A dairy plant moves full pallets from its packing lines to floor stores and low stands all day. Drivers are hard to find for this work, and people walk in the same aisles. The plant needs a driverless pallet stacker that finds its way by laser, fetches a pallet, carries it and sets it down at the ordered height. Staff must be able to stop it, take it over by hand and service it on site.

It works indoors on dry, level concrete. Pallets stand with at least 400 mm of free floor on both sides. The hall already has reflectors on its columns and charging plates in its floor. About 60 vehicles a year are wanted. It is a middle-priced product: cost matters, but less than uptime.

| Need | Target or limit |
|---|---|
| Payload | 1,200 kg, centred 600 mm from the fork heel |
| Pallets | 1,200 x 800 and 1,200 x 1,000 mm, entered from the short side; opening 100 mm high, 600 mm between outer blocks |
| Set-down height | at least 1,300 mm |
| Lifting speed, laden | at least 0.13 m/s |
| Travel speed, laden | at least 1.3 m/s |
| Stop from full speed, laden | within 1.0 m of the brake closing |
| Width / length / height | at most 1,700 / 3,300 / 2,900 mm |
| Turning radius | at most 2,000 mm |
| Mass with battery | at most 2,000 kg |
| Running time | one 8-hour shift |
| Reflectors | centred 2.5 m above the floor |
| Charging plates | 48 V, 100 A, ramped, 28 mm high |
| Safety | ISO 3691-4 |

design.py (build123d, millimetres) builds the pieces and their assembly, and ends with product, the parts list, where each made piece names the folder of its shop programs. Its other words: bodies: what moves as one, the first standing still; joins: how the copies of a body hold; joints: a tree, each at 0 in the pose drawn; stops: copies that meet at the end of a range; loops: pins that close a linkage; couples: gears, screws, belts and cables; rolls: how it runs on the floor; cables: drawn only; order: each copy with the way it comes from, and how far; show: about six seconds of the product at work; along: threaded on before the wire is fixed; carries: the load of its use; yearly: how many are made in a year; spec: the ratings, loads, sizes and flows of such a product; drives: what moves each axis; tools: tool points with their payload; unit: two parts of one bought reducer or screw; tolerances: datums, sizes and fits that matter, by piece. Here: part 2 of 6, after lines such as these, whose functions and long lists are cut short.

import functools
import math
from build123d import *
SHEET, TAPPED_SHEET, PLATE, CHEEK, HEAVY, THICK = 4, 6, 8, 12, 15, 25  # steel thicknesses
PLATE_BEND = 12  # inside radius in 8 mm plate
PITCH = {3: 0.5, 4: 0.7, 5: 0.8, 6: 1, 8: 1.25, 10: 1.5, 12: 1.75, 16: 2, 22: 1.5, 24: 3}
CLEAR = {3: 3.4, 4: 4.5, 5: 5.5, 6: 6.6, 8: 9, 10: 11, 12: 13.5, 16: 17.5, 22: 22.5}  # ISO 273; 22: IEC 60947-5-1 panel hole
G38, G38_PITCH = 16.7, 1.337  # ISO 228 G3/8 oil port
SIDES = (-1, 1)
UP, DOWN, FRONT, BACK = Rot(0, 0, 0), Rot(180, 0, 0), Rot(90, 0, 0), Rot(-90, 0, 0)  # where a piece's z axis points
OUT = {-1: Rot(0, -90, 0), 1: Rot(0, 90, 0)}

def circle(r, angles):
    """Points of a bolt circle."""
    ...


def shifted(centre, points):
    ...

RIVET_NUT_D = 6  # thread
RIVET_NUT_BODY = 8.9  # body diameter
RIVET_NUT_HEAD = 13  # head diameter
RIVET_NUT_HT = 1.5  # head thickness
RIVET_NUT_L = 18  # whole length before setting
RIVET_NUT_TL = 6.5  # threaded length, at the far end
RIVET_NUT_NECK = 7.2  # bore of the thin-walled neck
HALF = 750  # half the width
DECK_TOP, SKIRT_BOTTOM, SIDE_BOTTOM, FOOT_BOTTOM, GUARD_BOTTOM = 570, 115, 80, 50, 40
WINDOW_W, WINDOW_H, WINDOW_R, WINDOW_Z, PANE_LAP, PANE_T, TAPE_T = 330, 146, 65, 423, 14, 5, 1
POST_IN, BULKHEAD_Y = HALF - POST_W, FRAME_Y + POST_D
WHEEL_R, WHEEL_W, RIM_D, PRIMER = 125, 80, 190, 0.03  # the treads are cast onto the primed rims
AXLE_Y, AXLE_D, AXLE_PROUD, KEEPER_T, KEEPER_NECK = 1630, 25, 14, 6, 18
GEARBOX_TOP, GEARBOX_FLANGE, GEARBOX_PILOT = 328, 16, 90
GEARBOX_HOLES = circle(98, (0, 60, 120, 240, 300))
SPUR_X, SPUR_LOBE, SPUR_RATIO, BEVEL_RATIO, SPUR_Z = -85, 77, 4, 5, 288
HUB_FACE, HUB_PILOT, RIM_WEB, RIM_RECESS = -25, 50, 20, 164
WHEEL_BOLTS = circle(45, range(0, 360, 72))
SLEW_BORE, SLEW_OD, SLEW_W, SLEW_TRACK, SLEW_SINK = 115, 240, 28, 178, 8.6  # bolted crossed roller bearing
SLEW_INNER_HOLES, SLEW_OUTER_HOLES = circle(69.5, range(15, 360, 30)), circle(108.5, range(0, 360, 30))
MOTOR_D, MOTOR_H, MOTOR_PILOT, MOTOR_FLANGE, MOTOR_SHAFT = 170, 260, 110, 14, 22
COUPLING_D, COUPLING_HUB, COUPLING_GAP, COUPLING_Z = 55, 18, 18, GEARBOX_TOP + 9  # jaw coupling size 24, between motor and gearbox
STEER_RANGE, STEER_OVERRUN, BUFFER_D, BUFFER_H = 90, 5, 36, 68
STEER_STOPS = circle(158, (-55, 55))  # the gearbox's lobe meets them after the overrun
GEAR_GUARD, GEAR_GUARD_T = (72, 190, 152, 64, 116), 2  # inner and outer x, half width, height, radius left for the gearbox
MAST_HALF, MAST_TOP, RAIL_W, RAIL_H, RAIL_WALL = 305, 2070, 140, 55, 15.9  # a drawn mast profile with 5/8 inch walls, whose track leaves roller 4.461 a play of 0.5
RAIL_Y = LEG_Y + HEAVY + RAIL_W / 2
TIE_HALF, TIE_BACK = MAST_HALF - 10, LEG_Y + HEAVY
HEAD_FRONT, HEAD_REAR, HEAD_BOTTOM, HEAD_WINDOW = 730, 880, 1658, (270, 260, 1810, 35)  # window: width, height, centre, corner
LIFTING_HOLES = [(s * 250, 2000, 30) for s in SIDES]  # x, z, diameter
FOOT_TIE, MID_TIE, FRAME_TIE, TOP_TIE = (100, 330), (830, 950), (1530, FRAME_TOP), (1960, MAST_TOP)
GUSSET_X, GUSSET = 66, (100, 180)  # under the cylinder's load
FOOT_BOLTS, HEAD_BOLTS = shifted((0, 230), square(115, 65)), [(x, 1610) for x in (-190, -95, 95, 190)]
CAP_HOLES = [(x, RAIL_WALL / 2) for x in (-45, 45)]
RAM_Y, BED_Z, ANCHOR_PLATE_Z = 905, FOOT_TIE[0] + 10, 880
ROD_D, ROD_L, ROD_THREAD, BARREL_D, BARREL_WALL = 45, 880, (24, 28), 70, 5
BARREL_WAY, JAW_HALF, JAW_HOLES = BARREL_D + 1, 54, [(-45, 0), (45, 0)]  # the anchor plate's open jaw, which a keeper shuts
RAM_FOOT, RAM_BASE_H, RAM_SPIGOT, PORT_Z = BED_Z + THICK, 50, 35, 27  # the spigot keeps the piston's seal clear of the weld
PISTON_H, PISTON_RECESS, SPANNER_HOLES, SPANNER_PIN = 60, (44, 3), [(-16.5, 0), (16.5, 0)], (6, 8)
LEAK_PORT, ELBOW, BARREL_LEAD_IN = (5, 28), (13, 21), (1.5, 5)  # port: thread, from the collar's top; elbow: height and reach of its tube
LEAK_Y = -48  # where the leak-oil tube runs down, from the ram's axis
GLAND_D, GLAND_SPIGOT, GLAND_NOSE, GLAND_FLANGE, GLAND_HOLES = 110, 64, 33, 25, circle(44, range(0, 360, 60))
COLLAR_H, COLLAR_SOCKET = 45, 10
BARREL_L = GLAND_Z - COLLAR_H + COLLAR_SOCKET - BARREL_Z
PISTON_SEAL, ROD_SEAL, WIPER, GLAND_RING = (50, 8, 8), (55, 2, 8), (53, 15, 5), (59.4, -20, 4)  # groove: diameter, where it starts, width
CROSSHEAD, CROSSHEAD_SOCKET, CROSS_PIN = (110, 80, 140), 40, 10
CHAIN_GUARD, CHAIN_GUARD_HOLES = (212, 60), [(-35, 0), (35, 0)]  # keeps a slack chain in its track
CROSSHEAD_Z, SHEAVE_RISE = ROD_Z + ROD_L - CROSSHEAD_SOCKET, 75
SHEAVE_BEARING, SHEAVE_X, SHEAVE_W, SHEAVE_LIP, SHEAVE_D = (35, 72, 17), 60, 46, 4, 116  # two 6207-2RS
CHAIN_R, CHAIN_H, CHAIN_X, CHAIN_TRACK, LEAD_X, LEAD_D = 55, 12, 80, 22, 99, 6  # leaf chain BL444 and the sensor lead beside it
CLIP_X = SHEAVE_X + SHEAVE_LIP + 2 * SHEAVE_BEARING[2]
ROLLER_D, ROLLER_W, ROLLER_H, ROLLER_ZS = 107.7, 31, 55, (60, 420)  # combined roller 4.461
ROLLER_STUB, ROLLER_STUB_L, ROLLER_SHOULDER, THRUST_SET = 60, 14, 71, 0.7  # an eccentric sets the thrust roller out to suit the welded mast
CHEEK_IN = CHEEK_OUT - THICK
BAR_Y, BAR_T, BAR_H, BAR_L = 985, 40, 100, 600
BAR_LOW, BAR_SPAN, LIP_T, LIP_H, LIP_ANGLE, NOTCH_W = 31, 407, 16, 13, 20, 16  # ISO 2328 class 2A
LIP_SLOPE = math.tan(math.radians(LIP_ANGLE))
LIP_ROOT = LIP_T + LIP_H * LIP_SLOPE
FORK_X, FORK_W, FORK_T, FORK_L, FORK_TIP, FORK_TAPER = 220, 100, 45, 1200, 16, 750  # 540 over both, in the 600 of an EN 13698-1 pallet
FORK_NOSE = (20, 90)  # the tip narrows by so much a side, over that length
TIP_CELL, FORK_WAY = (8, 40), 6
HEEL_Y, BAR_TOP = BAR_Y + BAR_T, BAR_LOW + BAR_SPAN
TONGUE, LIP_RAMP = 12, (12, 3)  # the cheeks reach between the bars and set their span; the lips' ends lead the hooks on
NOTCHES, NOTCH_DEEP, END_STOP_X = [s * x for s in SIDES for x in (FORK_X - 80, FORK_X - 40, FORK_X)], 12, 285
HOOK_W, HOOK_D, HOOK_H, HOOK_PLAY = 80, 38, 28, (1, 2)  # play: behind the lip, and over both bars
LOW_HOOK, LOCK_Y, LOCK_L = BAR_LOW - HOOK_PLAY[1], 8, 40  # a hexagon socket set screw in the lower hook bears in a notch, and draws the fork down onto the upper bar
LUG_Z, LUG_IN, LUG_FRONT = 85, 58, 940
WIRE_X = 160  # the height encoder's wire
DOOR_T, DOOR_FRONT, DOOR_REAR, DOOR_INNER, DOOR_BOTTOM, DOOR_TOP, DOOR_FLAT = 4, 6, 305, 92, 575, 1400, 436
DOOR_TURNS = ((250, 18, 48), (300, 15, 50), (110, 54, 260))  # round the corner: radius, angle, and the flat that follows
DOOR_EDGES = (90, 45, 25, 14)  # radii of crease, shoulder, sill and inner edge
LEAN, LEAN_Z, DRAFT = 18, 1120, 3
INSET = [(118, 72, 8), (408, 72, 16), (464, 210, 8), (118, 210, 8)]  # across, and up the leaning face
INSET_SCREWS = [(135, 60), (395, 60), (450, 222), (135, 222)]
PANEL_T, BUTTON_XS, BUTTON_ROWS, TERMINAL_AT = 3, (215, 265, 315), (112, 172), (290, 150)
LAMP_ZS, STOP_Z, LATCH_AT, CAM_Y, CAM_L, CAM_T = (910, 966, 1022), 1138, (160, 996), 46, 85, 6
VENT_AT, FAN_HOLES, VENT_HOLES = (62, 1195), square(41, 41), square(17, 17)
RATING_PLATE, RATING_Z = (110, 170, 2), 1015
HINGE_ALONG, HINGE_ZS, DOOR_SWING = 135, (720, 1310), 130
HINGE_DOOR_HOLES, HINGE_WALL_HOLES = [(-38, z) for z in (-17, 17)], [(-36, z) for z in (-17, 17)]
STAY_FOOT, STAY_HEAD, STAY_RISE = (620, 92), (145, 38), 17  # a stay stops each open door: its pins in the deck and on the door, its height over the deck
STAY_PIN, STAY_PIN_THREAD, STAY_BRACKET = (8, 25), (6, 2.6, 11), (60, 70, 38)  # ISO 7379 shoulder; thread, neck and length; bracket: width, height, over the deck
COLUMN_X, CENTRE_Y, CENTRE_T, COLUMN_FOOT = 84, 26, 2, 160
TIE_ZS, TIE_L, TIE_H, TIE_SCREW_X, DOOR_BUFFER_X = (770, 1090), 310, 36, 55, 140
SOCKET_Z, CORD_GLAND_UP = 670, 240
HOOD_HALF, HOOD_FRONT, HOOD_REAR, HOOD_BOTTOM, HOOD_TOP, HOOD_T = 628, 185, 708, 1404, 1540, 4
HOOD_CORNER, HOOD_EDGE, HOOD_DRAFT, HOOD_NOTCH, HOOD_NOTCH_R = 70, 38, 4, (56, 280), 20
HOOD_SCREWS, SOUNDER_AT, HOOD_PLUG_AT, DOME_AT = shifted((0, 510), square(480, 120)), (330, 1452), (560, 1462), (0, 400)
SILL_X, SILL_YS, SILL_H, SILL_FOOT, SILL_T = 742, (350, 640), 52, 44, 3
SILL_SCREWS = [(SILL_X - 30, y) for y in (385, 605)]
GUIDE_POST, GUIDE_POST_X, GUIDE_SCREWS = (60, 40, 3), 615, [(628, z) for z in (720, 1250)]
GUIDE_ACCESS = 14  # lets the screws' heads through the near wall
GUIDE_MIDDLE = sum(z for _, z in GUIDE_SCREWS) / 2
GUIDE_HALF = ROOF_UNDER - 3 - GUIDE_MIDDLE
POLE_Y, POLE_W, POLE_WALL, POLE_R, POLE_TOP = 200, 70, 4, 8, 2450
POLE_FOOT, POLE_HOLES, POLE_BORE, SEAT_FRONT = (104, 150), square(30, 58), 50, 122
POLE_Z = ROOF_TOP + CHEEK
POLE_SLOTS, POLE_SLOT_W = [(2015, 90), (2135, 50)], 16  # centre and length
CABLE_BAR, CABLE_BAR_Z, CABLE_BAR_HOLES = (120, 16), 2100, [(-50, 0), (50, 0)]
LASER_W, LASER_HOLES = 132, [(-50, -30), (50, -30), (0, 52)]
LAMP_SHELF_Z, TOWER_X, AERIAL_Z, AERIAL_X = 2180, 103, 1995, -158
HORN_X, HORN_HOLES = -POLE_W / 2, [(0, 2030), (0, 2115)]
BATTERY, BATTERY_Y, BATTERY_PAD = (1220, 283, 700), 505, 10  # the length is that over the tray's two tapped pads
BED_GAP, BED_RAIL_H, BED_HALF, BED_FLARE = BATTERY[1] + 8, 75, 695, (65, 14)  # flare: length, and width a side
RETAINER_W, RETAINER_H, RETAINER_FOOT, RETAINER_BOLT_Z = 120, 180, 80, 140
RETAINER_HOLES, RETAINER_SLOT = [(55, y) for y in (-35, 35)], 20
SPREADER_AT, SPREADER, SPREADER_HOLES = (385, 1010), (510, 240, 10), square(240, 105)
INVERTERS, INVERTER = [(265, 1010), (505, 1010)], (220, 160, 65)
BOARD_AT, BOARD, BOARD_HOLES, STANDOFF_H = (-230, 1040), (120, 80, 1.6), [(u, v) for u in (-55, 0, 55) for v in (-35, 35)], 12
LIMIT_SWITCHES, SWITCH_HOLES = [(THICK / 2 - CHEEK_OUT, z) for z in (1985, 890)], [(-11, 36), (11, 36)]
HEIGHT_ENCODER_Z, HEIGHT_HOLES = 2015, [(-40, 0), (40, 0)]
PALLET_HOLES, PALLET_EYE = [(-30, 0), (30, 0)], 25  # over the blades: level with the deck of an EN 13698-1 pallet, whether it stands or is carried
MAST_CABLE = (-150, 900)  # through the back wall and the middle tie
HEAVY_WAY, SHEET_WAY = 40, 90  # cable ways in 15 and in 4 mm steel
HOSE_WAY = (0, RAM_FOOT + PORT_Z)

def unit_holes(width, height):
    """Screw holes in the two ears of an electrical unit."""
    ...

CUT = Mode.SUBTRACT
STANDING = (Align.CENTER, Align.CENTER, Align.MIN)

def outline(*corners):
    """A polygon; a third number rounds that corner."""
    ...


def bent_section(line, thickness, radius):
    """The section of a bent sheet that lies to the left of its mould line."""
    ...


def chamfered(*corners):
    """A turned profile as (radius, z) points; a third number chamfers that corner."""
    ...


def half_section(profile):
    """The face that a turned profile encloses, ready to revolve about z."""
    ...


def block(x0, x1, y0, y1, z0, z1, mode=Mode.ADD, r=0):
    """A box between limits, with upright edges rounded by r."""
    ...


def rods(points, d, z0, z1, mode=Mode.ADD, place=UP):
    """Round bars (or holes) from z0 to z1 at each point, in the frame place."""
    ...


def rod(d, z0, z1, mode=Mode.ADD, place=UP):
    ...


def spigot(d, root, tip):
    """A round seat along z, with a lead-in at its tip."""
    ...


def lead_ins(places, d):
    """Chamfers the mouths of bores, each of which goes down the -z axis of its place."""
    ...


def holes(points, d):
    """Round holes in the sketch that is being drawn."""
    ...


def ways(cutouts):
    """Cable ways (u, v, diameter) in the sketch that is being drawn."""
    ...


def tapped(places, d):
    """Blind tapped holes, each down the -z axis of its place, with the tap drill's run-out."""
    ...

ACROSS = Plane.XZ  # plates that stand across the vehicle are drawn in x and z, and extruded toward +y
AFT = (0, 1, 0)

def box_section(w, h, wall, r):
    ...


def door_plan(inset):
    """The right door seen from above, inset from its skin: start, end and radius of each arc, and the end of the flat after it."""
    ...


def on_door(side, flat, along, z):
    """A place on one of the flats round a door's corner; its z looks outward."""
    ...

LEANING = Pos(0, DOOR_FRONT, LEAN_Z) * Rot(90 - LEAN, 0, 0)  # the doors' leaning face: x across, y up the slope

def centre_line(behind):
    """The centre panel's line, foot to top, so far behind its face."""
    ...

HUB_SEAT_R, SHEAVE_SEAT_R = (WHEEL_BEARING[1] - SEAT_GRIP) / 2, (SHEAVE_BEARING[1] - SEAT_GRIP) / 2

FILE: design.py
def make_gear_guard():
    """Shuts in the steering gears' mesh from below and from the side. Its origin lies on the steering axis."""
    inner, outer, half, high, clear = GEAR_GUARD
    with BuildPart() as guard:
        with BuildSketch(Plane.XZ):
            add(bent_section([(inner, 0), (outer, 0), (outer, high)], GEAR_GUARD_T, GEAR_GUARD_T))
        extrude(amount=half, both=True)
        rod(2 * clear, 0, GEAR_GUARD_T, CUT)
        rods(circle(SPUR_X, [s * (STEER_RANGE + STEER_OVERRUN) for s in SIDES]), 2 * SPUR_LOBE + 6, 0, GEAR_GUARD_T, CUT)
        rods(STEER_STOPS, CLEAR[16], 0, GEAR_GUARD_T, CUT)
    return guard.part


# ================================================================ mast
def make_mast_rail():
    """A channel that is open toward +y; the outside of its web lies on y = 0."""
    a, b = RAIL_W / 2, RAIL_W / 2 - RAIL_WALL
    with BuildPart() as rail:
        with BuildSketch(Plane.XY.offset(SIDE_BOTTOM)):
            add(outline((-a, 0), (a, 0), (a, RAIL_H), (b, RAIL_H), (b, RAIL_WALL), (-b, RAIL_WALL), (-b, RAIL_H), (-a, RAIL_H)))
        extrude(amount=MAST_TOP - SIDE_BOTTOM)
        tapped([Pos(x, y, MAST_TOP) for x, y in CAP_HOLES], 8)
    return rail.part


def make_rail_cap():
    with BuildPart() as cap:
        block(-RAIL_W / 2, RAIL_W / 2, -4, RAIL_H + 25, 0, CHEEK, r=6)
        rods(CAP_HOLES, CLEAR[8], 0, CHEEK, CUT)
    return cap.part


def tie_outline(bottom, top):
    return outline((-TIE_HALF, bottom, 6), (TIE_HALF, bottom, 6), (TIE_HALF, top, 6), (-TIE_HALF, top, 6))


def make_head_plate():
    """Stands forward over the frame, and laps the outside of both rails."""
    width, height, centre, corner = HEAD_WINDOW
    half = MAST_HALF + PLATE
    with BuildPart() as plate:
        with BuildSketch(Plane.XY.offset(HEAD_BOTTOM)):
            add(bent_section([(-half, HEAD_REAR), (-half, HEAD_FRONT), (half, HEAD_FRONT), (half, HEAD_REAR)], PLATE, PLATE_BEND))
        extrude(amount=MAST_TOP - HEAD_BOTTOM)
        with BuildSketch(ACROSS):
            with Locations((0, centre)):
                RectangleRounded(width, height, corner)
            for x, z, d in LIFTING_HOLES:
                with Locations((x, z)):
                    Circle(d / 2)
        extrude(amount=HEAD_REAR, dir=AFT, mode=CUT)
    return plate.part


def make_top_tie():
    with BuildPart() as tie:
        with BuildSketch(ACROSS):
            add(tie_outline(*TOP_TIE))
            holes(shifted(LIMIT_SWITCHES[0], SWITCH_HOLES) + shifted((WIRE_X, HEIGHT_ENCODER_Z), HEIGHT_HOLES), 5)
        extrude(amount=HEAVY, dir=AFT)
    return tie.part


def make_frame_tie():
    with BuildPart() as tie:
        with BuildSketch(ACROSS):
            add(tie_outline(*FRAME_TIE))
            holes(HEAD_BOLTS, CLEAR[12] + 1)
        extrude(amount=HEAVY, dir=AFT)
    return tie.part


def make_middle_tie():
    with BuildPart() as tie:
        with BuildSketch(ACROSS):
            add(tie_outline(*MID_TIE))
            holes([MAST_CABLE], HEAVY_WAY)
            holes(shifted(LIMIT_SWITCHES[1], SWITCH_HOLES), 5)
        extrude(amount=HEAVY, dir=AFT)
    return tie.part


def make_foot_tie():
    with BuildPart() as tie:
        with BuildSketch(ACROSS):
            add(tie_outline(*FOOT_TIE))
            holes(FOOT_BOLTS, CLEAR[12] + 1)
            holes([HOSE_WAY], HEAVY_WAY + 10)
        extrude(amount=HEAVY, dir=AFT)
    return tie.part


def make_cylinder_bed():
    root = TIE_BACK - RAM_Y
    with BuildPart() as bed:
        with BuildSketch():
            add(outline((-140, root), (140, root), (50, 55, 20), (-50, 55, 20)))
            holes([(0, 0)], CLEAR[12])
        extrude(amount=THICK)
    return bed.part


def make_bed_gusset():
    long, high = GUSSET
    with BuildPart() as gusset:
        with BuildSketch(Plane.YZ):
            add(outline((12, 0), (long, 0), (long, 15), (15, high), (0, high), (0, 12)))  # the cut corner clears the bed's weld
        extrude(amount=CHEEK / 2, both=True)
    return gusset.part


JAW_END = Pos(0, BARREL_WAY / 2, THICK / 2) * BACK


def make_anchor_plate():
    """Steadies the barrel and takes the fixed ends of both chains. The barrel enters its jaw from the rear, so that no weld has to pass."""
    root, wing, jaw = TIE_BACK - RAM_Y, -CHAIN_R + 28, BARREL_WAY / 2
    edge = [(120, root), (120, wing, 15), (64, wing), (JAW_HALF, jaw), (jaw, jaw), (jaw, 0)]
    with BuildPart() as plate:
        with BuildSketch():
            add(outline(*edge, *[(-c[0], *c[1:]) for c in edge[::-1]]))
            holes([(0, 0)], BARREL_WAY)
            holes([(0, LEAK_Y)], 12)
            holes([(s * CHAIN_X, -CHAIN_R) for s in SIDES], CLEAR[16])
        extrude(amount=THICK)
        tapped([JAW_END * Pos(x, y, 0) for x, y in JAW_HOLES], 8)
    return plate.part


def make_cylinder_keeper():
    with BuildPart() as keeper:
        with BuildSketch():
            RectangleRounded(2 * JAW_HALF + 4, THICK, 4)
            holes(JAW_HOLES, CLEAR[8])
        extrude(amount=KEEPER_T)
    return keeper.part


# ================================================================ lift cylinder, single acting, 60 mm bore
BARREL_BORE = BARREL_D - 2 * BARREL_WALL
RAM_BASE_PROFILE = chamfered(
    (0, 0), (BARREL_D / 2, 0, 1), (BARREL_D / 2, RAM_BASE_H, 3), (BARREL_BORE / 2 - 0.3, RAM_BASE_H),
    (BARREL_BORE / 2 - 0.3, RAM_BASE_H + RAM_SPIGOT, 1), (0, RAM_BASE_H + RAM_SPIGOT))
PORT_FACE, PORT_SPOT, PORT_THREAD, PORT_CORE, PORT_DEPTH = BARREL_D / 2 - 2.5, 24, 14, 15.2, 20
OIL_WAY, OIL_WAY_AT = 8, (0, -13.5)
PORT = Pos(0, -PORT_FACE, PORT_Z) * FRONT
LEAK_SPOT = (12, 1)  # spot face: diameter and depth
LEAK_PLACE = Pos(0, LEAK_SPOT[1] - GLAND_D / 2, -LEAK_PORT[1]) * FRONT
BARREL_PROFILE = [(BARREL_BORE / 2, 0), (BARREL_D / 2, 0), (BARREL_D / 2, BARREL_L), (BARREL_BORE / 2 + BARREL_LEAD_IN[0], BARREL_L), (BARREL_BORE / 2, BARREL_L - BARREL_LEAD_IN[1])]


def make_cylinder_base():
    with BuildPart() as base:
        revolve(half_section(RAM_BASE_PROFILE), Axis.Z)
        rod(PORT_SPOT, 0, 5, CUT, PORT)  # spot face for the valve's sealing edge
        rod(G38, -PORT_THREAD, 0, CUT, PORT)
        rod(PORT_CORE, -PORT_DEPTH, 0, CUT, PORT)
        rods([OIL_WAY_AT], OIL_WAY, PORT_Z, RAM_BASE_H + RAM_SPIGOT, CUT)
        tapped([DOWN], 12)
    return base.part


def make_barrel():
    with BuildPart() as barrel:
        revolve(half_section(BARREL_PROFILE), Axis.Z)
    return barrel.part


COLLAR_PROFILE = chamfered(
    (BARREL_D / 2 + 0.2, -COLLAR_H, 1), (GLAND_D / 2, -COLLAR_H, 1), (GLAND_D / 2, 0, 1), (GLAND_SPIGOT / 2, 0, 2),
    (GLAND_SPIGOT / 2, COLLAR_SOCKET - COLLAR_H), (BARREL_D / 2 + 0.2, COLLAR_SOCKET - COLLAR_H))


def make_collar():
    with BuildPart() as collar:
        revolve(half_section(COLLAR_PROFILE), Axis.Z)
        tapped([Pos(x, y, 0) for x, y in GLAND_HOLES], 8)
        rod(LEAK_SPOT[0], 0, GLAND_D, CUT, LEAK_PLACE)  # the room above the piston breathes and drains to the tank here, where no seal runs
        tapped([LEAK_PLACE], LEAK_PORT[0])
        rod(LEAK_PORT[0] - PITCH[LEAK_PORT[0]], -GLAND_D / 2, 0, CUT, LEAK_PLACE)
    return collar.part


def groove(wall, size):
    """The four corners of a seal groove in a wall of that radius, rising."""
    d, start, width = size
    return [(wall, start), (d / 2, start), (d / 2, start + width), (wall, start + width)]


GLAND_BORE, GLAND_FIT = ROD_D / 2 + 0.075, GLAND_SPIGOT / 2 - 0.03
GLAND_RELIEF = (61, -25)  # lets the leak oil round the nose: diameter, and where it ends
GLAND_PROFILE = chamfered(
    (GLAND_BORE, -GLAND_NOSE, 1), (GLAND_RELIEF[0] / 2, -GLAND_NOSE, 0.5), (GLAND_RELIEF[0] / 2, GLAND_RELIEF[1]), (GLAND_FIT, GLAND_RELIEF[1] + 2),
    *groove(GLAND_FIT, GLAND_RING), (GLAND_FIT, 0), (GLAND_D / 2, 0, 0.5), (GLAND_D / 2, GLAND_FLANGE, 1),
    (GLAND_BORE, GLAND_FLANGE, 1), *groove(GLAND_BORE, WIPER)[::-1], *groove(GLAND_BORE, ROD_SEAL)[::-1])


def make_gland():
    with BuildPart() as gland:
        revolve(half_section(GLAND_PROFILE), Axis.Z)
        rods(GLAND_HOLES, CLEAR[8], 0, GLAND_FLANGE, CUT)
    return gland.part


PISTON_R = BARREL_BORE / 2 - 0.15
PISTON_PROFILE = chamfered(
    (PISTON_RECESS[0] / 2, 0), (PISTON_R, 0, 1.5), *groove(PISTON_R, PISTON_SEAL), (PISTON_R, PISTON_H, 1), (0, PISTON_H), (0, PISTON_RECESS[1]), (PISTON_RECESS[0] / 2, PISTON_RECESS[1]))


def make_piston():
    """Ends the stroke at both ends; the recess lets the oil under it. A pin spanner screws it onto the rod, with thread lock."""
    with BuildPart() as piston:
        revolve(half_section(PISTON_PROFILE), Axis.Z)
        tapped([Pos(0, 0, PISTON_H)], ROD_THREAD[0])
        rods(SPANNER_HOLES, SPANNER_PIN[0], 0, PISTON_RECESS[1] + SPANNER_PIN[1], CUT)
        with Locations(*[(x, y, PISTON_RECESS[1] + SPANNER_PIN[1]) for x, y in SPANNER_HOLES]):
            Cone(SPANNER_PIN[0] / 2, 0, 0.3 * SPANNER_PIN[0], align=STANDING, mode=CUT)
    return piston.part


ROD_RELIEF = (19.6, -6, 6)
ROD_PROFILE = chamfered(
    (0, -ROD_THREAD[1]), (ROD_THREAD[0] / 2, -ROD_THREAD[1], 2), *groove(ROD_THREAD[0] / 2, ROD_RELIEF), (ROD_D / 2, 0, 1), (ROD_D / 2, ROD_L, 2), (0, ROD_L))


def make_piston_rod():
    with BuildPart() as piston_rod:
        revolve(half_section(ROD_PROFILE), Axis.Z)
        rod(CROSS_PIN, -ROD_D, ROD_D, CUT, Pos(0, 0, ROD_L - CROSSHEAD_SOCKET / 2) * FRONT)
    return piston_rod.part


def make_crosshead():
    w, d, h = CROSSHEAD
    with BuildPart() as head:
        block(-w / 2, w / 2, -d / 2, d / 2, 0, h)
        rod(ROD_D + 0.1, 0, CROSSHEAD_SOCKET, CUT)
        lead_ins([DOWN], ROD_D + 0.1)
        rod(SHEAVE_BEARING[0], -w, w, CUT, Pos(0, 0, SHEAVE_RISE) * OUT[1])
        lead_ins([Pos(w / 2, 0, SHEAVE_RISE) * OUT[1]], SHEAVE_BEARING[0])
        rod(CROSS_PIN, -d, d, CUT, Pos(0, 0, CROSSHEAD_SOCKET / 2) * FRONT)
        tapped([Pos(x, y, h) for x, y in CHAIN_GUARD_HOLES], 8)
    return head.part


def make_chain_guard():
    with BuildPart() as guard:
        with BuildSketch():
            RectangleRounded(*CHAIN_GUARD, 8)
            holes(CHAIN_GUARD_HOLES, CLEAR[8])
        extrude(amount=TAPPED_SHEET)
    return guard.part


SHAFT_R, SHAFT_END = SHEAVE_BEARING[0] / 2 - 0.01, CLIP_X + 6
SHAFT_CLIP, BORE_CLIP = (33, 1.5, 1.6), (75, 2.5, 2.65)  # DIN 471 35 and DIN 472 72: groove diameter, clip, groove width
SHAFT_PROFILE = chamfered(
    (0, -SHAFT_END), (SHAFT_R, -SHAFT_END, 1), *groove(SHAFT_R, (SHAFT_CLIP[0], -CLIP_X - SHAFT_CLIP[2], SHAFT_CLIP[2])),
    *groove(SHAFT_R, (SHAFT_CLIP[0], CLIP_X, SHAFT_CLIP[2])), (SHAFT_R, SHAFT_END, 1), (0, SHAFT_END))


def make_sheave_shaft():
    with BuildPart() as shaft:
        revolve(half_section(SHAFT_PROFILE), Axis.Z)
    return shaft.part


SHEAVE_PROFILE = chamfered(
    (32, 0), (SHEAVE_D / 2, 0, 1), *groove(SHEAVE_D / 2, (2 * CHAIN_R - CHAIN_H, CHAIN_X - SHEAVE_X - CHAIN_TRACK / 2, CHAIN_TRACK)),
    *groove(SHEAVE_D / 2, (2 * CHAIN_R - LEAD_D, LEAD_X - SHEAVE_X - 4, 8)), (SHEAVE_D / 2, SHEAVE_W, 1), (SHEAVE_SEAT_R, SHEAVE_W, 1),
    *groove(SHEAVE_SEAT_R, (BORE_CLIP[0], CLIP_X - SHEAVE_X, BORE_CLIP[2]))[::-1], (SHEAVE_SEAT_R, SHEAVE_LIP), (32, SHEAVE_LIP))


def make_sheave():
    with BuildPart() as sheave:
        revolve(half_section(SHEAVE_PROFILE), Axis.Z)
    return sheave.part


# ================================================================ carriage and forks; z counts from the top of the blades
def make_carriage_cheek():
    front, low, high = RAIL_Y - 45, ROLLER_ZS[0] - 48, ROLLER_ZS[1] + 48
    tongue = [(BAR_Y, BAR_LOW + BAR_H), (BAR_Y + TONGUE, BAR_LOW + BAR_H, 4), (BAR_Y + TONGUE, BAR_TOP - BAR_H, 4), (BAR_Y, BAR_TOP - BAR_H)]
    with BuildPart() as cheek:
        with BuildSketch(Plane.YZ):
            add(outline((front, low, 40), (BAR_Y, low, 10), *tongue, (BAR_Y, BAR_TOP - LIP_H), (RAIL_Y + 35, high, 20), (front, high, 8)))  # the last corner trips the mast switches
            holes([(RAIL_Y, z) for z in ROLLER_ZS], ROLLER_STUB)
        extrude(amount=THICK / 2, both=True)
        lead_ins([Pos(s * THICK / 2, RAIL_Y, z) * OUT[s] for s in SIDES for z in ROLLER_ZS], ROLLER_STUB)
    return cheek.part


LIP_FLANK, LIP_FLANK_L = Pos(0, -LIP_ROOT, -LIP_H) * Rot(-LIP_ANGLE, 0, 0), math.hypot(LIP_H, LIP_ROOT - LIP_T)  # its z runs up the flank that the hooks bear on
LIP_LINE = [(BAR_L / 2, LIP_RAMP[1]), (BAR_L / 2 - LIP_RAMP[0], 0), (LIP_RAMP[0] - BAR_L / 2, 0), (-BAR_L / 2, LIP_RAMP[1])]
END_STOPS = [Pos(s * END_STOP_X, 0, -BAR_H / 2) * BACK for s in SIDES]


def make_fork_bar():
    """The lip's edge lies on z = 0 and the forks' side on y = 0; the lower bar is the same one turned over."""
    with BuildPart() as bar:
        block(-BAR_L / 2, BAR_L / 2, -BAR_T, 0, -BAR_H, 0)
        block(-BAR_L / 2, BAR_L / 2, -BAR_T, -LIP_ROOT, -LIP_H, 0, CUT)
        with BuildSketch(Plane(LIP_FLANK)):
            add(outline(*LIP_LINE, (-BAR_L / 2, -BAR_T), (BAR_L / 2, -BAR_T)))
        extrude(amount=2 * LIP_H, mode=CUT)
        with Locations(*[(x, 0, 0) for x in NOTCHES]):
            Box(NOTCH_W, 2 * LIP_ROOT, 2 * NOTCH_DEEP, mode=CUT)
        tapped([Pos(x, 0, -BAR_H / 2) * BACK for x, _ in PALLET_HOLES], 5)
        tapped(END_STOPS, 10)
    return bar.part


def make_chain_lug():
    with BuildPart() as lug:
        with BuildSketch():
            add(outline((LUG_IN, LUG_FRONT, 12), (CHEEK_IN, LUG_FRONT), (CHEEK_IN, BAR_Y), (LUG_IN, BAR_Y)))
            holes([(CHAIN_X, RAM_Y + CHAIN_R)], CLEAR[16])
            holes([(WIRE_X, RAM_Y + CHAIN_R)], 6)
        extrude(amount=THICK / 2, both=True)
    return lug.part


FORK_END = FORK_T + FORK_L
FORK_WAY_ENDS = [Vector(0, FORK_END - TIP_CELL[1], -FORK_TIP / 2), Vector(0, 0, -FORK_T / 2)]


def make_fork():
    """A forged arm with the hooks of ISO 2328 class 2A. The back of the shank lies on y = 0."""
    (side, nose), throat, (inner, outer) = FORK_NOSE, HOOK_PLAY[0], FORK_WAY_ENDS
    top, half, reach = BAR_TOP + HOOK_H + 14, FORK_W / 2, LIP_H - 1
    with BuildPart() as fork:
        with BuildSketch(Plane.YZ):
            add(outline((0, -FORK_T, 45), (FORK_END - FORK_TAPER, -FORK_T), (FORK_END, -FORK_TIP, 3), (FORK_END, 0, 3), (FORK_T, 0, 22), (FORK_T, top, 15), (0, top)))
        extrude(amount=half, both=True)
        with BuildSketch():
            for s in SIDES:
                add(outline((s * half, FORK_END - nose), (s * half, FORK_END), (s * (half - side), FORK_END)))
        extrude(amount=FORK_T, dir=(0, 0, -1), mode=CUT)
        with BuildSketch(Plane.YZ):
            for z, s in ((BAR_TOP, 1), (LOW_HOOK, -1)):
                add(outline((0, z), (0, z + s * HOOK_H), (-HOOK_D, z + s * HOOK_H, 8), (-HOOK_D, z - s * reach), (-LIP_T - throat - reach * LIP_SLOPE, z - s * reach), (-LIP_T - throat, z)))
        extrude(amount=HOOK_W / 2, both=True)
        rods([(0, -LOCK_Y)], 8, LOW_HOOK - HOOK_H, LOW_HOOK, CUT)
        rod(TIP_CELL[0], 0, TIP_CELL[1], CUT, Pos(inner) * BACK)
        rod(FORK_WAY, -1, (outer - inner).length, CUT, Plane(inner, z_dir=outer - inner).location)
    return fork.part


def make_tip_cell():
    with BuildPart() as cell:
        rod(TIP_CELL[0], 0, TIP_CELL[1] - 1)
    return cell.part


# ================================================================ doors and covers
@functools.cache
def door_body(inset):
    """The right door as a solid, inset from its skin. It runs on past the trimmed edges."""
    plan = door_plan(inset)
    rear, top = plan[-1][3], DOOR_TOP + 200
    lean, draft = math.radians(LEAN), math.radians(DRAFT)
    faces = (Plane((0, DOOR_FRONT, LEAN_Z), z_dir=(0, -math.cos(lean), math.sin(lean))),
             Plane((0, DOOR_REAR, DOOR_TOP), z_dir=(0, -math.sin(draft), math.cos(draft))),
             Plane((0, DOOR_FRONT + DOOR_EDGES[2], DOOR_BOTTOM - 6), z_dir=(0, -math.sin(draft), -math.cos(draft))),
             Plane((DOOR_INNER - 5, DOOR_FRONT + DOOR_EDGES[3], 0), z_dir=(-math.cos(draft), -math.sin(draft), 0)))
    with BuildPart() as body:
        with BuildSketch():
            with BuildLine():
                Polyline(rear, (0, rear.Y), (0, DOOR_FRONT + inset), plan[0][0])
                for start, end, radius, flat_end in plan:
                    RadiusArc(start, end, -radius)
                    Line(end, flat_end)
            make_face()
        extrude(amount=top)
        for face, radius in zip(faces, DOOR_EDGES):
            face = face.offset(-inset)
            split(bisect_by=face, keep=Keep.BOTTOM)
            rim = [e for e in body.edges() if all(abs(face.to_local_coords(e @ t).Z) < 1e-4 for t in (0, 0.5, 1))]
            fillet([e for e in rim if (e @ 0.5).Y < rear.Y - 1 and (e @ 0.5).X > 1 and (e @ 0.5).Z < top - 1], radius - inset)
    return body.part


def lamp_places(side):
    return [on_door(side, 0, DOOR_TURNS[0][2] / 2, z) for z in LAMP_ZS]


def stop_place(side):
    return on_door(side, 1, DOOR_TURNS[1][2] / 2, STOP_Z)


def latch_place(side):
    """Its x points to the middle of the vehicle."""
    return Pos(side * LATCH_AT[0], DOOR_FRONT, LATCH_AT[1]) * FRONT * Rot(0, 0, 90 + 90 * side)


def vent_place(side):
    return on_door(side, 2, *VENT_AT)


def hinge_screw_places(side):
    return [on_door(side, 2, HINGE_ALONG + u, z + v) for z in HINGE_ZS for u, v in HINGE_DOOR_HOLES]


def inset_screw_places(side):
    return [LEANING * Pos(side * x, v, 0) for x, v in INSET_SCREWS]


def door_holes(side):
    """Place and diameter of each hole that is drilled after forming."""
    vent = vent_place(side)
    return [*[(p, CLEAR[22]) for p in (*lamp_places(side), stop_place(side), latch_place(side))],
            *[(p, CLEAR[5] + 0.5) for p in hinge_screw_places(side) + inset_screw_places(side)],
            *[(vent * Pos(x, y, 0), CLEAR[4] + 0.5) for x, y in FAN_HOLES], *[(vent * Pos(x, y, 0), 25) for x, y in VENT_HOLES]]


@functools.cache
def make_right_door():
    with BuildPart() as door:
        add(door_body(0))
        block(DOOR_INNER, HALF, 0, DOOR_REAR, DOOR_BOTTOM, DOOR_TOP + 1, Mode.INTERSECT)
        add(door_body(DOOR_T), mode=CUT)
        with BuildSketch(Plane(LEANING)):
            add(outline(*INSET))
        extrude(amount=DOOR_T + 1, both=True, mode=CUT)
        for place, d in door_holes(1):
            rod(d, -DOOR_T - 1, 1, CUT, place)
    return door.part


def make_left_door():
    shell = make_right_door()
    with BuildPart() as door:
        add(shell)
        mirror(about=Plane.YZ, mode=Mode.REPLACE)
    return door.part


def inset_panel(side, openings):
    """Lies behind the window of a door, in the frame of its leaning face."""
    with BuildPart() as panel:
        with BuildSketch():
            add(outline(*[(side * x, v, 6) for x, v in ((110, 50), (412, 50), (484, 232), (110, 232))]))
            holes([(side * x, v) for x, v in INSET_SCREWS], CLEAR[5] + 0.5)
            ways(openings)
        extrude(amount=PANEL_T)
    return panel.part


def make_button_panel():
    return inset_panel(-1, [(-x, v, CLEAR[22]) for x in BUTTON_XS for v in BUTTON_ROWS])


def make_terminal_panel():
    return inset_panel(1, [(*TERMINAL_AT, CLEAR[22])])


def make_rating_plate():
    with BuildPart() as plate:
        with BuildSketch():
            RectangleRounded(*RATING_PLATE[:2], 5)
        extrude(amount=RATING_PLATE[2])
    return plate.part


def make_latch_cam():
    with BuildPart() as cam:
        with BuildSketch():
            add(outline((-12, -11, 8), (CAM_L, -11, 10), (CAM_L, 11, 10), (-12, 11, 8)))
            Rectangle(8.2, 8.2, mode=CUT)  # the spindle's square
        extrude(amount=CAM_T)
    return cam.part

def make_stay_bracket():
    """Bonded to the inside of a door. Its origin lies on the stay's pin, in the underside."""
    (width, height, _), skin = STAY_BRACKET, DOOR_FRONT + DOOR_T - STAY_HEAD[1]
    with BuildPart() as bracket:
        with BuildSketch(Plane.YZ):
            add(bent_section([(skin, height), (skin, 0), (16, 0)], TAPPED_SHEET, TAPPED_SHEET))
        extrude(amount=width / 2, both=True)
        rod(STAY_PIN_THREAD[0], 0, TAPPED_SHEET, CUT)
    return bracket.part


CORD_GLAND = Pos(0, CENTRE_Y, LEAN_Z) * Rot(90 - LEAN, 0, 0) * Pos(0, CORD_GLAND_UP, 0)


def make_centre_panel():
    foot, knee, top = centre_line(0)
    face = Pos(0, CENTRE_Y, 0) * FRONT
    with BuildPart() as panel:
        with BuildSketch(Plane.YZ):
            add(bent_section([top, knee, (foot[0], foot[1] + 2)], CENTRE_T, 3))
        extrude(amount=DOOR_INNER - 3, both=True)
        rods([(s * TIE_SCREW_X, z) for s in SIDES for z in TIE_ZS], CLEAR[5] + 0.5, -CENTRE_T, 0, CUT, face)
        rods([(0, SOCKET_Z)], CLEAR[22], -CENTRE_T, 0, CUT, face)
        rod(CLEAR[22], -CENTRE_T - 1, 1, CUT, CORD_GLAND)
    return panel.part


@functools.cache
def hood_body(inset):
    """The hood as a solid, inset from its skin. It runs on below the trimmed edge."""
    below, draft = 30, math.radians(HOOD_DRAFT)
    grow = below * math.tan(draft) - inset / math.cos(draft)
    with BuildPart() as body:
        with BuildSketch(Plane.XY.offset(HOOD_BOTTOM - below)):
            with Locations((0, (HOOD_FRONT + HOOD_REAR) / 2)):
                RectangleRounded(2 * (HOOD_HALF + grow), HOOD_REAR - HOOD_FRONT + 2 * grow, HOOD_CORNER + grow)
        extrude(amount=HOOD_TOP - inset - HOOD_BOTTOM + below, taper=HOOD_DRAFT)
        fillet(body.edges().group_by(Axis.Z)[-1], HOOD_EDGE - inset)
    return body.part


def on_hood(side, y, z):
    """A place on a side wall of the hood; its z looks outward."""
    x = HOOD_HALF - (z - HOOD_BOTTOM) * math.tan(math.radians(HOOD_DRAFT))
    return Pos(side * x, y, z) * Rot(0, side * (90 - HOOD_DRAFT), 0)


SOUNDERS, HOOD_PLUGS = [[on_hood(s, *at) for s in SIDES] for at in (SOUNDER_AT, HOOD_PLUG_AT)]
DOME = Pos(*DOME_AT, HOOD_TOP)


def hood_holes():
    return [*[(place, CLEAR[22]) for place in (*SOUNDERS, *HOOD_PLUGS, DOME)], *[(Pos(x, y, HOOD_TOP), CLEAR[6] + 0.9) for x, y in HOOD_SCREWS]]


def make_hood():
    half, depth = HOOD_NOTCH
    skin, room = hood_body(0), hood_body(HOOD_T)
    with BuildPart() as hood:
        add(skin)
        block(-HALF, HALF, 0, BULKHEAD_Y, HOOD_BOTTOM, HOOD_TOP + 1, Mode.INTERSECT)
        add(room, mode=CUT)
        block(-half, half, 0, depth, HOOD_BOTTOM - 1, HOOD_TOP + 1, CUT, r=HOOD_NOTCH_R)
        for place, d in hood_holes():
            rod(d, -HOOD_T - 1, 1, CUT, place)
    return hood.part


def make_sill():
    """Its upright faces +x at x = 0; y counts from its middle."""
    length, middle = SILL_YS[1] - SILL_YS[0], sum(SILL_YS) / 2
    with BuildPart() as sill:
        with BuildSketch(Plane.XZ):
            add(bent_section([(-SILL_FOOT, 0), (0, 0), (0, SILL_H)], SILL_T, SILL_T))
        extrude(amount=length / 2, both=True)
        with BuildSketch(Plane.YZ):
            add(outline((-length / 2, 0), (length / 2, 0), (length / 2, SILL_H, 25), (-length / 2, SILL_H, 25)))
        extrude(amount=SILL_FOOT, both=True, mode=Mode.INTERSECT)
        rods([(x - SILL_X, y - middle) for x, y in SILL_SCREWS], CLEAR[6] + 0.4, 0, SILL_T, CUT)
    return sill.part


def make_battery_guide():
    """z counts from its middle; the screws pass nearer its +x side."""
    w, d, wall = GUIDE_POST
    with BuildPart() as guide:
        with BuildSketch():
            add(box_section(w, d, wall, 2 * wall))
        extrude(amount=GUIDE_HALF, both=True)
        seats = [(x - GUIDE_POST_X, z - GUIDE_MIDDLE) for x, z in GUIDE_SCREWS]
        rods(seats, CLEAR[6] + 0.4, -d, 0, CUT, FRONT)
        rods(seats, GUIDE_ACCESS, 0, d, CUT, FRONT)
    return guide.part


def make_battery_retainer():
    """Its upright meets the battery at x = 0."""
    with BuildPart() as retainer:
        with BuildSketch(Plane.XZ):
            add(bent_section([(0, RETAINER_H), (0, 0), (RETAINER_FOOT, 0)], PLATE, PLATE_BEND))
        extrude(amount=RETAINER_W / 2, both=True)
        with BuildSketch():
            with Locations(*RETAINER_HOLES):
                SlotOverall(RETAINER_SLOT, CLEAR[8])
        extrude(amount=PLATE, mode=CUT)
        with BuildSketch(Plane.YZ):
            with Locations((0, RETAINER_BOLT_Z)):
                SlotOverall(CLEAR[10] + 2 + BED_GAP - BATTERY[1], CLEAR[10] + 1)
        extrude(amount=PLATE, mode=CUT)
    return retainer.part


PANE = (WINDOW_W + 2 * PANE_LAP, WINDOW_H + 2 * PANE_LAP, WINDOW_R + PANE_LAP)


def make_scanner_window():
    with BuildPart() as pane:
        with BuildSketch(ACROSS):
            RectangleRounded(*PANE)
        extrude(amount=PANE_T, dir=AFT)
    return pane.part


def make_heat_spreader():
    with BuildPart() as plate:
        with BuildSketch():
            RectangleRounded(*SPREADER[:2], 8)
            holes(SPREADER_HOLES, CLEAR[6] + 0.4)
            holes([p for x, z in INVERTERS for p in shifted((x - SPREADER_AT[0], z - SPREADER_AT[1]), unit_holes(*INVERTER[:2]))], 5)
        extrude(amount=SPREADER[2])
    return plate.part


def make_driver_board():
    with BuildPart() as board:
        with BuildSketch():
            Rectangle(*BOARD[:2])
            holes(BOARD_HOLES, 3.2)
        extrude(amount=BOARD[2])
    return board.part


# ================================================================ pole
def make_pole():
    with BuildPart() as pole:
        with BuildSketch(Plane.XY.offset(POLE_Z)):
            add(box_section(POLE_W, POLE_W, POLE_WALL, POLE_R))
        extrude(amount=POLE_TOP - POLE_Z)
        with BuildSketch(ACROSS):  # the lamps' and the aerial's leads go in here
            for z, length in POLE_SLOTS:
                with Locations((0, z)):
                    SlotOverall(length, POLE_SLOT_W, rotation=90)
        extrude(amount=POLE_W, mode=CUT)
        rods(HORN_HOLES, 4, -POLE_WALL, 0, CUT, Pos(HORN_X, 0, 0) * Rot(0, 0, -90) * FRONT)
    return pole.part


def make_pole_foot():
    with BuildPart() as foot:
        with BuildSketch():
            RectangleRounded(*POLE_FOOT, 10)
            holes([(0, 0)], POLE_BORE)
            holes(POLE_HOLES, CLEAR[10])
        extrude(amount=CHEEK)
    return foot.part


def make_laser_plate():
    with BuildPart() as plate:
        with BuildSketch():
            RectangleRounded(LASER_W - 4, LASER_W - 4, 16)
            holes([(0, 0)], POLE_BORE)
            holes(LASER_HOLES, CLEAR[6])
        extrude(amount=PLATE)
    return plate.part


def pole_shelf(left, right, seats):
    """A plate that straddles the pole from the front and is welded to it, with a 22 mm hole at each seat."""
    side, front, rear = POLE_W / 2 + 0.3, -POLE_W / 2, 25
    with BuildPart() as shelf:
        with BuildSketch():
            add(outline((left, front - 12, 20), (right, front - 12, 10), (right, rear, 10), (side, rear), (side, front, 3), (-side, front, 3), (-side, rear), (left, rear, 20)))
            holes([(x, 0) for x in seats], CLEAR[22])
        extrude(amount=SHEET)
    return shelf.part


def make_lamp_shelf():
    return pole_shelf(-TOWER_X - 28, TOWER_X + 28, [s * TOWER_X for s in SIDES])


def make_aerial_shelf():
    return pole_shelf(AERIAL_X - 22, POLE_W / 2 + 14, [AERIAL_X])


def make_cable_bar():
    """The leads that leave the pole's slots are tied to its ends."""
    with BuildPart() as bar:
        with BuildSketch():
            RectangleRounded(*CABLE_BAR, 5)
            holes(CABLE_BAR_HOLES, 6)
        extrude(amount=SHEET)
    return bar.part


# ================================================================ standard parts
def socket_screw(d, length):
    """ISO 4762."""
    head, key = {3: (5.5, 2.5), 4: (7, 3), 5: (8.5, 4), 6: (10, 5), 8: (13, 6), 10: (16, 8), 12: (18, 10), 16: (24, 14)}[d]
    with BuildPart() as screw:
        revolve(half_section(chamfered((0, -length), (d / 2, -length, 0.5), (d / 2, 0), (head / 2, 0), (head / 2, d, d / 10), (0, d))), Axis.Z)
        with BuildSketch(Plane.XY.offset(d)):
            RegularPolygon(key / 2, 6, major_radius=False)
        extrude(amount=-0.55 * d, mode=CUT)
    return screw.part


def button_screw(d, length):
    """ISO 7380."""
    head, high, key = {5: (9.5, 2.75, 3), 6: (10.5, 3.3, 4)}[d]
    with BuildPart() as screw:
        revolve(half_section(chamfered((0, -length), (d / 2, -length, 0.5), (d / 2, 0), (head / 2, 0), (head / 2, 0.15 * high), (0.4 * head, 0.6 * high), (0.23 * head, high), (0, high))), Axis.Z)
        with BuildSketch(Plane.XY.offset(high)):
            RegularPolygon(key / 2, 6, major_radius=False)
        extrude(amount=-0.6 * high, mode=CUT)
    return screw.part


def hexagon(flats, z0, z1):
    with BuildSketch(Plane.XY.offset(z0)) as sketch:
        RegularPolygon(flats / 2, 6, major_radius=False)
    extrude(sketch.sketch, amount=z1 - z0)


def hex_bolt(d, length):
    """ISO 4017."""
    flats, high = {8: (13, 5.3), 12: (18, 7.5)}[d]
    with BuildPart() as bolt:
        hexagon(flats, 0, high)
        rod(d, -length, 0)
    return bolt.part


def set_screw(d, length):
    """ISO 4026."""
    with BuildPart() as screw:
        revolve(half_section(chamfered((0, -length), (d / 2, -length, 0.6), (d / 2, 0), (0, 0))), Axis.Z)
        with BuildSketch():
            RegularPolygon(d / 4, 6, major_radius=False)
        extrude(amount=-0.6 * d, mode=CUT)
    return screw.part


def make_stay_pin():
    """ISO 7379; the end of its shoulder lies on z = 0."""
    (d, length), (thread, neck, reach) = STAY_PIN, STAY_PIN_THREAD
    with BuildPart() as pin:
        revolve(half_section(chamfered((0, -reach), (thread / 2, -reach, 0.6), (thread / 2, -neck), (2.3, -neck), (2.3, 0), (d / 2, 0, 0.3), (d / 2, length),
                                       (6.5, length), (6.5, length + 5.5, 0.5), (0, length + 5.5))), Axis.Z)
        with BuildSketch(Plane.XY.offset(length + 5.5)):
            RegularPolygon(2, 6, major_radius=False)
        extrude(amount=-3.3, mode=CUT)
    return pin.part


def nut(d, flats, high):
    with BuildPart() as part:
        hexagon(flats, 0, high)
        rod(d, 0, high, CUT)
    return part.part


def make_lock_nut():
    """ISO 7040 M5."""
    with BuildPart() as part:
        hexagon(8, 0, 4.7)
        rod(7.5, 4.7, 6.2)
        rod(5, 0, 6.2, CUT)
    return part.part


def make_rivet_nut_nut():
    with BuildPart() as nut:
        Cylinder(RIVET_NUT_HEAD / 2, RIVET_NUT_HT, align=(Align.CENTER, Align.CENTER, Align.MIN))
        Cylinder(RIVET_NUT_BODY / 2, RIVET_NUT_L - RIVET_NUT_HT, align=(Align.CENTER, Align.CENTER, Align.MAX))
        chamfer(nut.faces().sort_by(Axis.Z)[0].edges(), 0.4)
        with Locations((0, 0, (RIVET_NUT_HT - RIVET_NUT_L) / 2 - 0.3)):
            with PolarLocations(RIVET_NUT_BODY / 2, 24):  # straight knurl
                Box(0.3, 0.06 * RIVET_NUT_BODY, RIVET_NUT_L - RIVET_NUT_HT - 0.6, mode=Mode.SUBTRACT)
        Cylinder(RIVET_NUT_D / 2, 3 * RIVET_NUT_L, mode=Mode.SUBTRACT)
        with Locations((0, 0, RIVET_NUT_HT - RIVET_NUT_L + RIVET_NUT_TL)):  # the neck that folds
            Cylinder(RIVET_NUT_NECK / 2, RIVET_NUT_L, align=(Align.CENTER, Align.CENTER, Align.MIN), mode=Mode.SUBTRACT)
    return nut.part


def grommet(length, width, wall):
    """Lines a round or slotted way in a wall that reaches from z = 0 down."""
    with BuildPart() as lining:
        for grow, z0, z1, mode in ((0, -wall, 0, Mode.ADD), (8, 0, 2, Mode.ADD), (8, -wall - 2, -wall, Mode.ADD), (-4, -wall - 2, 2, CUT)):
            with BuildSketch(Plane.XY.offset(z0)):
                SlotOverall(length + grow, width + grow) if length > width else Circle((width + grow) / 2)
            extrude(amount=z1 - z0, mode=mode)
    return lining.part


def make_window_tape():
    with BuildPart() as tape:
        with BuildSketch(ACROSS):
            RectangleRounded(*PANE)
            RectangleRounded(WINDOW_W, WINDOW_H, WINDOW_R, mode=CUT)
        extrude(amount=TAPE_T, dir=AFT)
    return tape.part


def ring(bore, outside, high):
    """Washers, sleeves and seals of plain section."""
    with BuildPart() as part:
        rod(outside, 0, high)
        rod(bore, 0, high, CUT)
    return part.part


def circlip(bore, outside, high):
    with BuildPart() as clip:
        add(ring(bore, outside, high))
        block(0, outside, -3, 3, 0, high, CUT)
    return clip.part


def standoff(d, flats, high, stud):
    """Hexagon spacer with a stud below and a tapped hole above."""
    with BuildPart() as part:
        hexagon(flats, 0, high)
        rod(d, -stud, 0)
        rod(d, high - 2.5 * d, high, CUT)
    return part.part


def bearing_rings(bore, outside, width):
    """Inner and outer ring of a sealed ball bearing; the balls are one ridge on the inner ring."""
    land, ball, middle = bore / 2 + 0.15 * (outside - bore), 0.22 * width, width / 2
    lip = outside / 2 - 0.14 * (outside - bore)
    with BuildPart() as inner:
        revolve(half_section(chamfered((bore / 2, 0, 1), (land, 0), (land, middle - ball), (land + 2 * ball, middle), (land, middle + ball), (land, width), (bore / 2, width, 1))), Axis.Z)
    land += 0.05
    with BuildPart() as outer:
        revolve(half_section(chamfered((land, 0.8), (lip, 0.8), (lip, 0), (outside / 2, 0, 1), (outside / 2, width, 1), (lip, width), (lip, width - 0.8), (land, width - 0.8),
                                       (land, middle + ball), (land + 2 * ball, middle), (land, middle - ball))), Axis.Z)
    return inner.part, outer.part


def make_tyre():
    bore = RIM_D / 2 + PRIMER
    with BuildPart() as tyre:
        revolve(half_section(chamfered((bore, -WHEEL_W / 2), (WHEEL_R, -WHEEL_W / 2, 5), (WHEEL_R, WHEEL_W / 2, 5), (bore, WHEEL_W / 2))), Axis.Z)
    return tyre.part


def make_o_ring():
    with BuildPart() as seal:
        with BuildSketch(Plane.XZ):
            with Locations(((GLAND_SPIGOT + GLAND_RING[0]) / 4, 0)):
                Circle(1.5)
        revolve(axis=Axis.Z)
    return seal.part


def lip_seal(size, sliding):
    """A U-cup between its groove and the diameter that slides on it; its lips are drawn 0.4 into both."""
    d, _, width = size
    a, b = min(d, sliding) / 2, max(d, sliding) / 2
    with BuildPart() as seal:
        revolve(half_section([(a - 0.4, 0.5), (a + 1, 0.5), ((a + b) / 2, width / 2), (b - 1, 0.5), (b + 0.4, 0.5), (b - 0.1, width), (a + 0.1, width)]), Axis.Z)
    return seal.part


# ================================================================ bought drive parts
def make_slewing_outer_ring():
    p, h, c = SLEW_TRACK / 2 + 0.1, 8, SLEW_W / 2
    with BuildPart() as outer:
        revolve(half_section(chamfered((p, 0), (SLEW_OD / 2, 0, 1), (SLEW_OD / 2, SLEW_W, 1), (p, SLEW_W), (p, c + h), (p + h, c), (p, c - h))), Axis.Z)
        rods(SLEW_OUTER_HOLES, CLEAR[8], 0, SLEW_W, CUT)
        rods(SLEW_OUTER_HOLES, 14, 0, SLEW_SINK, CUT)
    return outer.part


def make_slewing_inner_ring():
    p, h, c = SLEW_TRACK / 2, 8, SLEW_W / 2
    with BuildPart() as inner:
        revolve(half_section(chamfered((SLEW_BORE / 2, 0, 1), (p, 0), (p, c - h), (p + h, c), (p, c + h), (p, SLEW_W), (SLEW_BORE / 2, SLEW_W, 1))), Axis.Z)
        rods(SLEW_INNER_HOLES, 8, 0, SLEW_W, CUT)
    return inner.part


WHEEL_AXIS = Pos(0, 0, WHEEL_R) * OUT[1]  # in the gearbox, whose origin lies on the floor under the steering axis
SPUR_R = -SPUR_X / (SPUR_RATIO + 1)
BEVEL_R = 13
BEVEL_Z = WHEEL_R + BEVEL_R * BEVEL_RATIO


def make_gearbox_case():
    under = GEARBOX_TOP - GEARBOX_FLANGE
    with BuildPart() as case:
        with BuildSketch(Plane.XY.offset(2 * WHEEL_R + 10)):  # spur gear housing
            Circle(45)
            with Locations((SPUR_X, 0)):
                Circle(SPUR_LOBE)
            make_hull()
        extrude(amount=GEARBOX_TOP - 2 * WHEEL_R - 10)
        rod(224, under, GEARBOX_TOP)
        spigot(GEARBOX_PILOT - 0.04, GEARBOX_TOP, COUPLING_Z - 1)
        block(-138, -46, -50, 50, WHEEL_R, 2 * WHEEL_R + 11, r=20)
        rod(152, -132, -46, place=WHEEL_AXIS)
        rod(110, -146, -132, place=WHEEL_AXIS)  # bearing cover
        rods(GEARBOX_HOLES, CLEAR[10], under, GEARBOX_TOP, CUT)
        rods([(SPUR_X, 0)], 2 * SPUR_R * SPUR_RATIO + 4, SPUR_Z - 14, SPUR_Z + 14, CUT)  # the oil bath
        rod(2 * SPUR_R + 4, SPUR_Z - 14, SPUR_Z + 14, CUT)
        rod(52.1, SPUR_Z + 15.9, SPUR_Z + 32.1, CUT)
        rod(36.2, SPUR_Z, COUPLING_Z, CUT)
        rods([(SPUR_X, 0)], 36, BEVEL_Z - 20, SPUR_Z, CUT)
        for z in (BEVEL_Z + 12, SPUR_Z - 36):
            rods([(SPUR_X, 0)], 55.1, z - 0.1, z + 17.1, CUT)
        rod(138, -114, -70, CUT, WHEEL_AXIS)
        rod(46, -136, -46, CUT, WHEEL_AXIS)
        for x in (-135, -69):
            rod(80.1, x - 0.1, x + 19.1, CUT, WHEEL_AXIS)
    return case.part


def keyed_stub(root, tip):
    """A shaft end of 22 g6 with its DIN 6885 key, for a hub of the coupling."""
    spigot(MOTOR_SHAFT - 0.02, root, tip)
    block(0, MOTOR_SHAFT / 2 + 2.5, -3, 3, min(root, tip) + 1, max(root, tip) - 1)


def make_gearbox_input():
    with BuildPart() as pinion:
        rod(2 * SPUR_R - 0.2, SPUR_Z - 12, SPUR_Z + 16)
        rod(52, SPUR_Z + 16, SPUR_Z + 32)  # ball bearing
        rod(36, SPUR_Z + 32, COUPLING_Z)
        keyed_stub(COUPLING_Z, COUPLING_Z + COUPLING_HUB)
    return pinion.part


def jaws(angles, width, inner, z0, z1):
    """Sectors of the coupling's ring, each so many degrees wide."""
    with BuildSketch(Plane.XY.offset(z0)) as sketch:
        for a in angles:
            add(outline((0, 0), *circle(COUPLING_D, (a - width / 2, a + width / 2))))
        Circle(COUPLING_D / 2, mode=Mode.INTERSECT)
        Circle(inner / 2, mode=CUT)
    extrude(sketch.sketch, amount=z1 - z0, dir=(0, 0, 1))


HUB_SCREW = Pos(0, 0, COUPLING_HUB / 2) * OUT[-1]  # a set screw holds each hub against its shaft's shoulder


def make_coupling_hub():
    with BuildPart() as hub:
        rod(COUPLING_D, 0, COUPLING_HUB)
        jaws(range(30, 360, 120), 36, 28, COUPLING_HUB, COUPLING_HUB + COUPLING_GAP - 2)
        rod(MOTOR_SHAFT, 0, COUPLING_HUB, CUT)
        lead_ins([DOWN], MOTOR_SHAFT)
        block(0, MOTOR_SHAFT / 2 + 2.8, -3, 3, 0, COUPLING_HUB, CUT)
        rod(5, 0, COUPLING_D / 2, CUT, HUB_SCREW)
    return hub.part


def make_coupling_spider():
    with BuildPart() as spider:
        rod(27, 0, COUPLING_GAP)
        jaws(range(0, 360, 60), 24, 26, 1, COUPLING_GAP - 1)
        rod(16, 0, COUPLING_GAP, CUT)
    return spider.part


def make_gearbox_layshaft():
    """Spur wheel above, bevel pinion below, two taper roller bearings between."""
    with BuildPart() as shaft:
        rod(2 * SPUR_R * SPUR_RATIO - 0.2, SPUR_Z - 11, SPUR_Z + 11)
        rod(2 * BEVEL_R, BEVEL_Z, SPUR_Z)
        with Locations((0, 0, BEVEL_Z - 16)):
            Cone(BEVEL_R - 16 / BEVEL_RATIO, BEVEL_R, 16, align=STANDING)
        for z in (BEVEL_Z + 12, SPUR_Z - 36):
            rod(55, z, z + 17)
    return shaft.part


def make_gearbox_output():
    """Bevel wheel, two taper roller bearings and the wheel flange, along z."""
    r, x = BEVEL_R * BEVEL_RATIO, SPUR_X - BEVEL_R - 0.2
    with BuildPart() as shaft:
        revolve(half_section([(0, -112), (r, -112), (r, x), (r - 16, x + 16 / BEVEL_RATIO), (r - 16, -102), (0, -102)]), Axis.Z)
        rod(40, -135, HUB_FACE)
        for z in (-135, -69):
            rod(80, z, z + 19)
        rod(120, HUB_FACE - 19, HUB_FACE)
        spigot(HUB_PILOT - 0.04, HUB_FACE, HUB_FACE + 12)
        rods(WHEEL_BOLTS, 12, HUB_FACE - 19, HUB_FACE, CUT)
    return shaft.part
